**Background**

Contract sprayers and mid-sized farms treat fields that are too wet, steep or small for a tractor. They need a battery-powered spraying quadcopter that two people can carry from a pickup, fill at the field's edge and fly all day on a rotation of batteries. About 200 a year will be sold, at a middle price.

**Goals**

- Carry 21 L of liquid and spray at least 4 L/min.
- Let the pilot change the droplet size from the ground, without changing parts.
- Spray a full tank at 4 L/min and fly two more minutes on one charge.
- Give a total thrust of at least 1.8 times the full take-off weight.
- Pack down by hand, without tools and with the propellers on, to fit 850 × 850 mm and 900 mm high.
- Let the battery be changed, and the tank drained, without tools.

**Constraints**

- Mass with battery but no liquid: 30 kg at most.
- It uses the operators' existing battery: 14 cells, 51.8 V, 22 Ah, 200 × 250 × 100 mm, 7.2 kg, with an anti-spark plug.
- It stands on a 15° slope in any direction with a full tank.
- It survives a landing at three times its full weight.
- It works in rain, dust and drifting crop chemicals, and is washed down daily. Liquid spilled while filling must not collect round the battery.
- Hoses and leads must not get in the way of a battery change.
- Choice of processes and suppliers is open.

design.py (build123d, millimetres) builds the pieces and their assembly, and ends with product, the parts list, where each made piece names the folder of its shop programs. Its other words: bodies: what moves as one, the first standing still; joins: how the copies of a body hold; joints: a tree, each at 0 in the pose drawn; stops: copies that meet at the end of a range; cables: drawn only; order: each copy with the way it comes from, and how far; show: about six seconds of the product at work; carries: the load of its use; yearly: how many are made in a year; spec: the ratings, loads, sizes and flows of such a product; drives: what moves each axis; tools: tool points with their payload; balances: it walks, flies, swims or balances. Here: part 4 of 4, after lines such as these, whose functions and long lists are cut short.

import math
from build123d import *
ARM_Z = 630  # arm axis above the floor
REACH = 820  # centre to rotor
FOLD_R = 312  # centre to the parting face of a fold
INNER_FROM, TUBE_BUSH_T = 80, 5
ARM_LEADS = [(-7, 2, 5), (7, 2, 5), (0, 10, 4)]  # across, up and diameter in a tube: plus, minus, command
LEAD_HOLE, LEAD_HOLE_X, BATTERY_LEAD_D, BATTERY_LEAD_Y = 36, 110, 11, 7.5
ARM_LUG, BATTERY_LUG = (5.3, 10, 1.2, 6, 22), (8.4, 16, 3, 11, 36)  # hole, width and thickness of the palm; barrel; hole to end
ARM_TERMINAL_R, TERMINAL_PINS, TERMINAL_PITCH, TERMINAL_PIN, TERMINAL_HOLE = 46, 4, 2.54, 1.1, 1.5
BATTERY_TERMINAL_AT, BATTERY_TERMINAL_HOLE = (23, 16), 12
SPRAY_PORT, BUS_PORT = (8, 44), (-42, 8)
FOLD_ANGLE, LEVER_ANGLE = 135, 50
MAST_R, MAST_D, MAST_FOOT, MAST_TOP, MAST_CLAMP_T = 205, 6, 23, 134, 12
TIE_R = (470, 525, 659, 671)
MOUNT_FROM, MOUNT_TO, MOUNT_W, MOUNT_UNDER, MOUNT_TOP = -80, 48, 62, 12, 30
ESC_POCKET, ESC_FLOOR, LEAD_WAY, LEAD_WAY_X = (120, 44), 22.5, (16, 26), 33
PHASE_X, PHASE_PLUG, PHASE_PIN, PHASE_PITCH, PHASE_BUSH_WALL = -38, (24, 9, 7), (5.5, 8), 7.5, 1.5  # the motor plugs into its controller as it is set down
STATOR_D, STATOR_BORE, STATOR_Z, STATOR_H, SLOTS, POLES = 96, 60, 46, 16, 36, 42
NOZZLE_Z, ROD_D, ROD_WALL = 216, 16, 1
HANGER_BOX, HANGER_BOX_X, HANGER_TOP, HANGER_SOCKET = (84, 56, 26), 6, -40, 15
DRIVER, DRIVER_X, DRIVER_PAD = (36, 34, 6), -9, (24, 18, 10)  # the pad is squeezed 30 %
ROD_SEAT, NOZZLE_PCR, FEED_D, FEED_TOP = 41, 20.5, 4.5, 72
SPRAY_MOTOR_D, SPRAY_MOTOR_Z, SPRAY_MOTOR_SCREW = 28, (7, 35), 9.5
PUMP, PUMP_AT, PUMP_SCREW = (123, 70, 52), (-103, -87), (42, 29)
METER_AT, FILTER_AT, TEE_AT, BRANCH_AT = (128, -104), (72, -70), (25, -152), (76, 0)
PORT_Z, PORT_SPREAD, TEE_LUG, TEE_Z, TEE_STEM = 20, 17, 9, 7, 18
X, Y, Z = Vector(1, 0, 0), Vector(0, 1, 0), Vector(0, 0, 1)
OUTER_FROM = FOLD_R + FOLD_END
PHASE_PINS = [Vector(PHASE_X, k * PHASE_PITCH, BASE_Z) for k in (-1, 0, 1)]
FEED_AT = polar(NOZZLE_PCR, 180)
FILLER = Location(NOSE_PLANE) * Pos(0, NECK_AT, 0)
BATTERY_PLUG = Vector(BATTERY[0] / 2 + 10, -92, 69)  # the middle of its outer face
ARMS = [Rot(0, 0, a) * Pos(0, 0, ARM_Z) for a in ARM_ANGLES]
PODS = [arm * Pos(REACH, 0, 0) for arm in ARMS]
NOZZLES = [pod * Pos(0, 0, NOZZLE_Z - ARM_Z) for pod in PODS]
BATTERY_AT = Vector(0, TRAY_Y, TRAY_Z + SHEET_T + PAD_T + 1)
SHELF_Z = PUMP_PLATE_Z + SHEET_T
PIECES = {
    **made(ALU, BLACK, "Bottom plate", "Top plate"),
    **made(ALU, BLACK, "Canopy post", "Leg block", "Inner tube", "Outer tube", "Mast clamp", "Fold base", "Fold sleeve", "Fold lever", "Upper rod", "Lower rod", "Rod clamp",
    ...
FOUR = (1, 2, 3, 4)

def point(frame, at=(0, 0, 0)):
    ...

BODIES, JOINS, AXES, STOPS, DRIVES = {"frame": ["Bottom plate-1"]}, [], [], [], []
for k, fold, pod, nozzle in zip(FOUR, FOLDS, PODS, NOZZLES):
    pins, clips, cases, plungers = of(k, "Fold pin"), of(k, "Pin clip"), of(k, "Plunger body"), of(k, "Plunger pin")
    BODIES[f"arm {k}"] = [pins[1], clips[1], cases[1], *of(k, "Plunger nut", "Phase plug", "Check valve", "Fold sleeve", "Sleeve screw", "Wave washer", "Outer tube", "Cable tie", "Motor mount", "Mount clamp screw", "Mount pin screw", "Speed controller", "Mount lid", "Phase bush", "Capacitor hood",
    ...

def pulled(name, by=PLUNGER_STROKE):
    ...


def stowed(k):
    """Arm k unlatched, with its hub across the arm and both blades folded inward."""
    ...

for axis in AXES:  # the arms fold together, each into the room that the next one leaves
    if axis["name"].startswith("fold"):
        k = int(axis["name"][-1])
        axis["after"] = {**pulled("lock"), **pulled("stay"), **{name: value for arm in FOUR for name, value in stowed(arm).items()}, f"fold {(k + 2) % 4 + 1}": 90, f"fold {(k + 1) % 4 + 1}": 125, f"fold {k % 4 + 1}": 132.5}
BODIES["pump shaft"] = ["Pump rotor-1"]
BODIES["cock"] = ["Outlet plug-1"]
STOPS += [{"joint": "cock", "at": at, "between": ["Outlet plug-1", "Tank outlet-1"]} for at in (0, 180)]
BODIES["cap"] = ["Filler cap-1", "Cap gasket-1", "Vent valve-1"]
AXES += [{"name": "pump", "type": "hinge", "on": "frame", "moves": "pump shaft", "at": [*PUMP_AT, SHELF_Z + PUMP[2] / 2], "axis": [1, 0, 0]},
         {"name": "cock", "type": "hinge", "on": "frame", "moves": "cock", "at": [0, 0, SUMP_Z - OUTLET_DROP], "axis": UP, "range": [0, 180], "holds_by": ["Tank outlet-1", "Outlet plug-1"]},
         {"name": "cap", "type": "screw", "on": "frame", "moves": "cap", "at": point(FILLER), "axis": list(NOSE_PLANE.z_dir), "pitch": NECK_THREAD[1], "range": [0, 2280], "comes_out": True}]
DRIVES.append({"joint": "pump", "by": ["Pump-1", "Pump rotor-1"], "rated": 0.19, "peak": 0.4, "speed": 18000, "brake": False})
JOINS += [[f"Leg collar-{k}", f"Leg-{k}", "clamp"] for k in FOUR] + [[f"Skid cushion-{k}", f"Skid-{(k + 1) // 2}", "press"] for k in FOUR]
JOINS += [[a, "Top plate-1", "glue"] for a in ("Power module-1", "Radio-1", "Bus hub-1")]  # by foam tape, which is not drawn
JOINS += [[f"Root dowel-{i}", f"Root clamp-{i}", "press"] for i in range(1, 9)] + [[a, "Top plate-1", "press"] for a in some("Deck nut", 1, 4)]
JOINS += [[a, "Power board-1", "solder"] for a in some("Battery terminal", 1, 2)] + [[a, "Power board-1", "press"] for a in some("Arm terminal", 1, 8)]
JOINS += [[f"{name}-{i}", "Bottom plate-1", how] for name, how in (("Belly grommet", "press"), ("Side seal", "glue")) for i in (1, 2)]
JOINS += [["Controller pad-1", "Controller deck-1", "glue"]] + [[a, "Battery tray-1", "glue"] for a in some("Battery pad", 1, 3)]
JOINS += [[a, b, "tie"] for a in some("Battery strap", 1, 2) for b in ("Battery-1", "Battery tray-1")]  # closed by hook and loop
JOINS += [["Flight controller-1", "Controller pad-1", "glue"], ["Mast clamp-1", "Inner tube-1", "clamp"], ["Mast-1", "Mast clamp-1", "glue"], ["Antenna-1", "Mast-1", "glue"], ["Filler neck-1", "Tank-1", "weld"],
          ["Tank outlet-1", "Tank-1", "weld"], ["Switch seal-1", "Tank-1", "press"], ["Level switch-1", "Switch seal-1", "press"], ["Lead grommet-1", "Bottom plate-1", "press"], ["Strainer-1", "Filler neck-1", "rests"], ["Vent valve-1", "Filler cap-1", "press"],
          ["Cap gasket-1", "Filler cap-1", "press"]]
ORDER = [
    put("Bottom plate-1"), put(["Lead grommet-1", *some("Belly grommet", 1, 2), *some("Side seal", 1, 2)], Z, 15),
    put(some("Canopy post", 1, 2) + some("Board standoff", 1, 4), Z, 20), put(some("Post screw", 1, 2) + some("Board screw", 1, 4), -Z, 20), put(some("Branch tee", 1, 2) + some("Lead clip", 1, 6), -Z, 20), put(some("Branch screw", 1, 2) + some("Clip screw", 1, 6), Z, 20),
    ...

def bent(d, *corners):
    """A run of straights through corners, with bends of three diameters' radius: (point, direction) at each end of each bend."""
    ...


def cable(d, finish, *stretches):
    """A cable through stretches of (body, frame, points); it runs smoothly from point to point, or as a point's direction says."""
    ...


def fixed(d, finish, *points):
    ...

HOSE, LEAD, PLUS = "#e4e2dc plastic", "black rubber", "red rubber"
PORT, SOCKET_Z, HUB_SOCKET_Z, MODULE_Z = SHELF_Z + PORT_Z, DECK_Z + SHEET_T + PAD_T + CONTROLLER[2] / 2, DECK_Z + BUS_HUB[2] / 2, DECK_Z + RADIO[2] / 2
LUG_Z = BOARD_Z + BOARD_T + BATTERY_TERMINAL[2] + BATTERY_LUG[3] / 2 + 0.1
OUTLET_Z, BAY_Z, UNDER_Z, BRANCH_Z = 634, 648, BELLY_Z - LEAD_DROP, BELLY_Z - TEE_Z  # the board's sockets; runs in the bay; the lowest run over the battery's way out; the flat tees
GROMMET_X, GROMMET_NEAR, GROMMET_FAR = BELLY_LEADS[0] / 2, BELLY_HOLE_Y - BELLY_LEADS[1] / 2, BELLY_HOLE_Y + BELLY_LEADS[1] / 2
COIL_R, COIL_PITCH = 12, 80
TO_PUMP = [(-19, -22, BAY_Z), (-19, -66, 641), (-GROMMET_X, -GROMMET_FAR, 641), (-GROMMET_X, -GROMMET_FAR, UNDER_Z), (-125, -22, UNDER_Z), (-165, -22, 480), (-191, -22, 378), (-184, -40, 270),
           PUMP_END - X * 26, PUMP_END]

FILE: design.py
def arm_cables(k):
    arm, body, (sx, sy) = ARMS[k - 1], f"arm {k}", ((1, 1), (-1, 1), (-1, -1), (1, -1))[k - 1]
    pod, here, drop = PODS[k - 1], Location(), NOZZLE_Z - ARM_Z
    _, command_z, command_d = ARM_LEADS[2]

    def own(*points):
        return [(x * sx, y * sy, z) for x, y, z in points]

    def inside(y, z):
        """Through the bush and the fold, and on in three loose turns, which give the 60 mm that folding draws out."""
        angles = [math.degrees(math.atan2(z, y)) + a for a in range(0, 1081, 60)]
        turns = [(X * (OUTER_FROM + 100 + COIL_PITCH * i / 6) + (Y * COIL_R).rotate(Axis.X, a), X * COIL_PITCH + (Z * math.tau * COIL_R).rotate(Axis.X, a)) for i, a in enumerate(angles)]
        return [("frame", arm, [((INNER_FROM + TUBE_BUSH_T, y, z), X), ((FOLD_R - 40, y, z), X)]), (body, arm, [((FOLD_R + 40, y, z), X), ((OUTER_FROM + 54, y, z), X), *turns, ((turns[-1][0].X + 46, y, z), X)]),
                (body, pod, bent(5, (-20, y, z), (LEAD_WAY_X, y, z / 2 - 2), (LEAD_WAY_X, y, ESC_FLOOR)))]

    def tied(y):
        return [(r, y, -23.4) for r in (TIE_R[0] - 8, *TIE_R, TIE_R[-1] + 8)]

    if sy > 0:  # commands come from the hub in front, from the controller behind
        command, thin = [(22, 69, HUB_SOCKET_Z), (22, 53, HUB_SOCKET_Z), (35, 35, ARM_Z + command_z)], [(17.5, 69, HUB_SOCKET_Z), (17.5, 54, HUB_SOCKET_Z), (7, 53, BAY_Z)]
    else:
        command, thin = [(15, 24, SOCKET_Z), (15, 44, SOCKET_Z), (36, 36, ARM_Z + command_z)], [(11, 24, SOCKET_Z), (11, 37, SOCKET_Z), (9, 50, BAY_Z)]
    down = [(GROMMET_X, GROMMET_NEAR, BAY_Z), (GROMMET_X, GROMMET_NEAR, 590), (55, 78, 590)]
    to_driver = [("frame", arm, [(135, -4, -45), (178, -5, -47), (230, -12, -43), (275, -16, -38)]),
                 (body, arm, [(350, -42, -78), (410, -25, -62), *tied(-3), (720, -3, -34), (762, 0, -44), (REACH + DRIVER_X - DRIVER[0] / 2, 0, -44)])]
    return [
        *[cable(d, colour, ("frame", arm, [((ARM_TERMINAL_R + ARM_LUG[4], y, z), X)]), *inside(y, z)) for (y, z, d), colour in zip(ARM_LEADS, (PLUS, LEAD))],
        cable(command_d, "white plastic", ("frame", here, bent(command_d, *own(*command), point(arm, (INNER_FROM - 5, 0, command_z)))), *inside(0, command_z)),
        *[cable(5, LEAD, (body, pod, [tuple(at + Z * PHASE_PLUG[2]), (at.X, at.Y, STATOR_Z - 3)])) for at in PHASE_PINS],
        cable(1.5, LEAD, (body, pod, [(LEAD_WAY_X + 5, 0, ESC_FLOOR), (LEAD_WAY_X + 5, 0, 16), (MOUNT_TO - 5, 0, 9)])),
        cable(4, LEAD, ("frame", here, bent(4, *own((*SPRAY_PORT, OUTLET_Z), (*SPRAY_PORT, BAY_Z), *down))), *to_driver),
        cable(2, LEAD, ("frame", here, bent(2, *own(*thin, *down))), *to_driver),
        cable(4, LEAD, (body, pod, [(0, 0, HANGER_TOP - DRIVER[2] - 1), (0, 0, drop + SPRAY_MOTOR_Z[1])])),
        cable(6, HOSE, ("frame", here, bent(6, *own((BRANCH_AT[0], 20, BRANCH_Z), (BRANCH_AT[0], 28, BRANCH_Z), (76, 58, 581), (82, 76, 579)))),
              ("frame", arm, [(145, 5, -51), (180, 5, -50), (230, 8, -48), (275, 10, -50)]), (body, arm, [(350, 12, -55), (410, 8, -38), *tied(2.2), (712, 3, -50), (738, 2, -140), (774, 0, -265)]),
              (body, pod, [((-NOZZLE_PCR, 0, drop + FEED_TOP + 15), -Z), (-NOZZLE_PCR, 0, drop + FEED_TOP)])),
    ]


def battery_lead(side, colour):
    """From the plug, outside the hangers and so clear of the battery's way out, to its lug."""
    plug, y, lug = BATTERY_AT + BATTERY_PLUG - Z * 8 * side, side * BATTERY_LEAD_Y, Vector(BATTERY_TERMINAL_AT[0] + BATTERY_LUG[4], side * BATTERY_TERMINAL_AT[1], LUG_Z)
    return fixed(BATTERY_LEAD_D, colour, *bent(BATTERY_LEAD_D, plug, plug + X * 35, (plug.X + 35, y, plug.Z), (LEAD_HOLE_X, y, UNDER_Z), (LEAD_HOLE_X, y, LUG_Z), lug + X * 8, lug))


def sensor_lead(side, *start):
    """From a sensor, up the tank's right side and through the front (side 1) or rear grommet to the controller."""
    rise = [(196, 26 * side, 378), (170, 26 * side, 480), (148, 26 * side, UNDER_Z), (60, 45 * side, UNDER_Z)]
    bay = [(-GROMMET_X, GROMMET_FAR, UNDER_Z), (-GROMMET_X, GROMMET_FAR, 612), (0, GROMMET_FAR + 2, 638), (0, 52, 638), (0, 42, SOCKET_Z), (0, 24, SOCKET_Z)]
    return fixed(4, LEAD, *bent(4, *start, *rise, *[(x * side, y * side, z) for x, y, z in bay]))


def to_branch(side):
    """A delivery hose's last run, above the battery's way out."""
    return bent(6, *[(x * side, y, z) for x, y, z in ((80, -126, 580), (36, -70, 580), (36, BRANCH_AT[1], BRANCH_Z), (BRANCH_AT[0] - TEE_STEM, BRANCH_AT[1], BRANCH_Z))])


# Supply: the battery gives 51.8 V through its anti-spark plug, 140 A in hover with a full tank and 360 A at peak, by two 25 mm2 leads with M8 lugs to the power board.
# - Rotors: four pairs of M5 terminals, 6 mm2 through each arm to its speed controller (34 A in hover, 89 A at peak), on by a 120 A plug and three 6 mm2 tails to the stator. The controller feeds the arm's lamp.
# - Atomizers: four XT30 outlets fused at 3 A, one lead along each arm to its driver (1.2 A), and down the rods to the motor.
# - Pump: an XT30 outlet fused at 5 A (1.2 A); its driver is built in.
# - 5 V, 5 A: the power module, from an XT30 outlet fused at 3 A, feeds the flight controller, and through it hub, radio, antenna, flow meter and level switch.
# - Commands reach the speed controllers by the white leads, and pump and atomizers by thin leads that join their supply leads and run on in the same sleeves. There is no stop button: the pilot disarms by radio, and the flight controller locks the rotors at touchdown until the pilot rearms them.
# Leads and hoses end at their sockets and ports; the small plugs, the hose clips and the braided sleeves in the arms are left out
# Liquid: tank, cock, filter, pump, flow meter, three tees, four feed tubes, each with its metering and anti-drip valve, discs.
CABLES = [c for k in FOUR for c in arm_cables(k)] + [
    battery_lead(1, PLUS), battery_lead(-1, LEAD),
    fixed(4, LEAD, *bent(4, (*BUS_PORT, OUTLET_Z), (*BUS_PORT, BAY_Z), (-42, 37, BAY_Z), (-50, 46, 667), (-79, 46, 667), (-79, 26.5, MODULE_Z))),
    fixed(3, LEAD, *bent(3, (-79, -26.5, MODULE_Z), (-79, -38, 665), (-26.5, -38, SOCKET_Z), (-26.5, -24, SOCKET_Z))),
    fixed(3, LEAD, *bent(3, (73.5, -28, MODULE_Z), (73.5, -39, 665), (26.5, -38, SOCKET_Z), (26.5, -24, SOCKET_Z))),
    fixed(3, LEAD, *bent(3, (-13, 24, SOCKET_Z), (-13, 40, SOCKET_Z), (-6.7, 60, HUB_SOCKET_Z), (-6.7, 69, HUB_SOCKET_Z))),
    cable(4, LEAD, ("frame", ARMS[0], [(MAST_R - 9, 0, MAST_TOP - 4), (MAST_R - 9, 0, 90), (MAST_R - 16, 14, 40), (MAST_R - 18, 27, 0), (MAST_R - 19, 25, -36), (165, 22, -52)]),
          ("frame", Location(), bent(4, (55, 96, 584), (GROMMET_X, GROMMET_FAR, 584), (GROMMET_X, GROMMET_FAR, 634), (19, 66, 634), (19, 44, 638), (13, 38, SOCKET_Z), (13, 24, SOCKET_Z)))),
    fixed(4, LEAD, *bent(4, (BUS_PORT[0], -BUS_PORT[1], OUTLET_Z), (BUS_PORT[0], -BUS_PORT[1], BAY_Z), *TO_PUMP)),
    fixed(2, LEAD, *bent(2, (-26.5, 24, SOCKET_Z), (-26.5, 37, SOCKET_Z), (-22, 37, BAY_Z), (-19, -22, BAY_Z))[:-1], *bent(4, *TO_PUMP)),
    sensor_lead(1, (*METER_AT, PORT + 15), (*METER_AT, PORT + 28), (174, -100, 232), (186, -40, 320)),
    sensor_lead(-1, (15, -187, 258), (34, -187, 258), (70, -186, 234), (140, -152, 232), (178, -120, 262), (186, -70, 320)),
    fixed(12, HOSE, *bent(12, (26, 0, PORT), (146, 6, PORT), (146, FILTER_AT[1], PORT), (FILTER_AT[0] + 33, FILTER_AT[1], PORT))),
    fixed(12, HOSE, (FILTER_AT[0] - 33, FILTER_AT[1], PORT), (PUMP_AT[0] + PUMP[0] / 2, PUMP_AT[1] + PORT_SPREAD, PORT)),
    fixed(6, HOSE, (PUMP_AT[0] + PUMP[0] / 2, PUMP_AT[1] - PORT_SPREAD, PORT), (-26, -102, PORT), (26, -102, PORT), ((METER_AT[0] - 25, METER_AT[1], PORT), X)),
    fixed(6, HOSE, *bent(6, (METER_AT[0] + 25, METER_AT[1], PORT), (178, METER_AT[1], PORT), (178, -152, 208), (80, -160, 220), (*TEE_AT, SHELF_Z + 49), (*TEE_AT, SHELF_Z + TEE_Z + TEE_STEM))),
    fixed(6, HOSE, ((TEE_AT[0] - 20, TEE_AT[1], SHELF_Z + TEE_Z), -X), (-100, -180, 222), (-180, -176, 335), (-218, -162, 430), (-200, -150, 505), (-150, -156, 560), (-112, -148, 577), *to_branch(-1)),
    fixed(6, HOSE, ((TEE_AT[0] + 20, TEE_AT[1], SHELF_Z + TEE_Z), X), (140, -176, 238), (212, -160, 310), (238, -145, 365), (190, -146, 452), (152, -152, 530), (120, -148, 573), *to_branch(1)),
]


def running(turns):
    return {**{f"rotor {k}": turns * (1 if k % 2 else -1) * 360 for k in FOUR}, **{f"disc {k}": turns * -720 for k in FOUR}, "pump": turns * 360}


product = {
    "name": "Folding 21 L crop-spraying quadcopter",
    "yearly": 200,
    "pieces": PIECES,
    "bodies": BODIES,
    "joins": JOINS,
    "joints": AXES,
    "stops": STOPS,
    "drives": DRIVES,
    "tools": [{"on": "Tank-1", "at": [0, 0, 330], "payload_kg": 21}],
    "balances": True,
    "cables": CABLES,
    "order": ORDER,
    "carries": [{"on": ["Tank-1"], "newtons": 210}],
    "show": [{"move": running(4), "seconds": 3, "steady": True},
             {"move": {**pulled("lock"), **pulled("stay")}, "seconds": 0.3},
             {"move": {name: value + (name[0] == "r") * running(4)[f"rotor {k}"] for k in FOUR for name, value in stowed(k).items()}, "seconds": 0.8},
             {"move": {f"fold {k}": FOLD_ANGLE for k in FOUR}, "seconds": 1.2},
             {"move": pulled("stay", 0), "seconds": 0.3},
             {"move": pulled("stay"), "seconds": 0.3},
             {"move": {f"fold {k}": 0 for k in FOUR}, "seconds": 1},
             {"move": {name: 0 for k in FOUR for name in stowed(k) if name[0] != "r"}, "seconds": 0.6},
             {"move": {**pulled("lock", 0), **pulled("stay", 0)}, "seconds": 0.3}],
    "spec": {"grams": 26200, "volts": 51.8,
             "flows": [{"of": "water", "bar": 0.03, "in": point(FILLER, (0, 0, -30)), "out": [24, 0, PORT], "open": {"cock": 0}, "shut": {"cock": 90}, "bore": 7},
                       *[{"of": "water", "bar": 2.2, "in": point(nozzle, FEED_AT + Z * (FEED_TOP - 2)), "out": point(nozzle, FEED_AT), "bore": 2.5} for nozzle in NOZZLES]]},
}
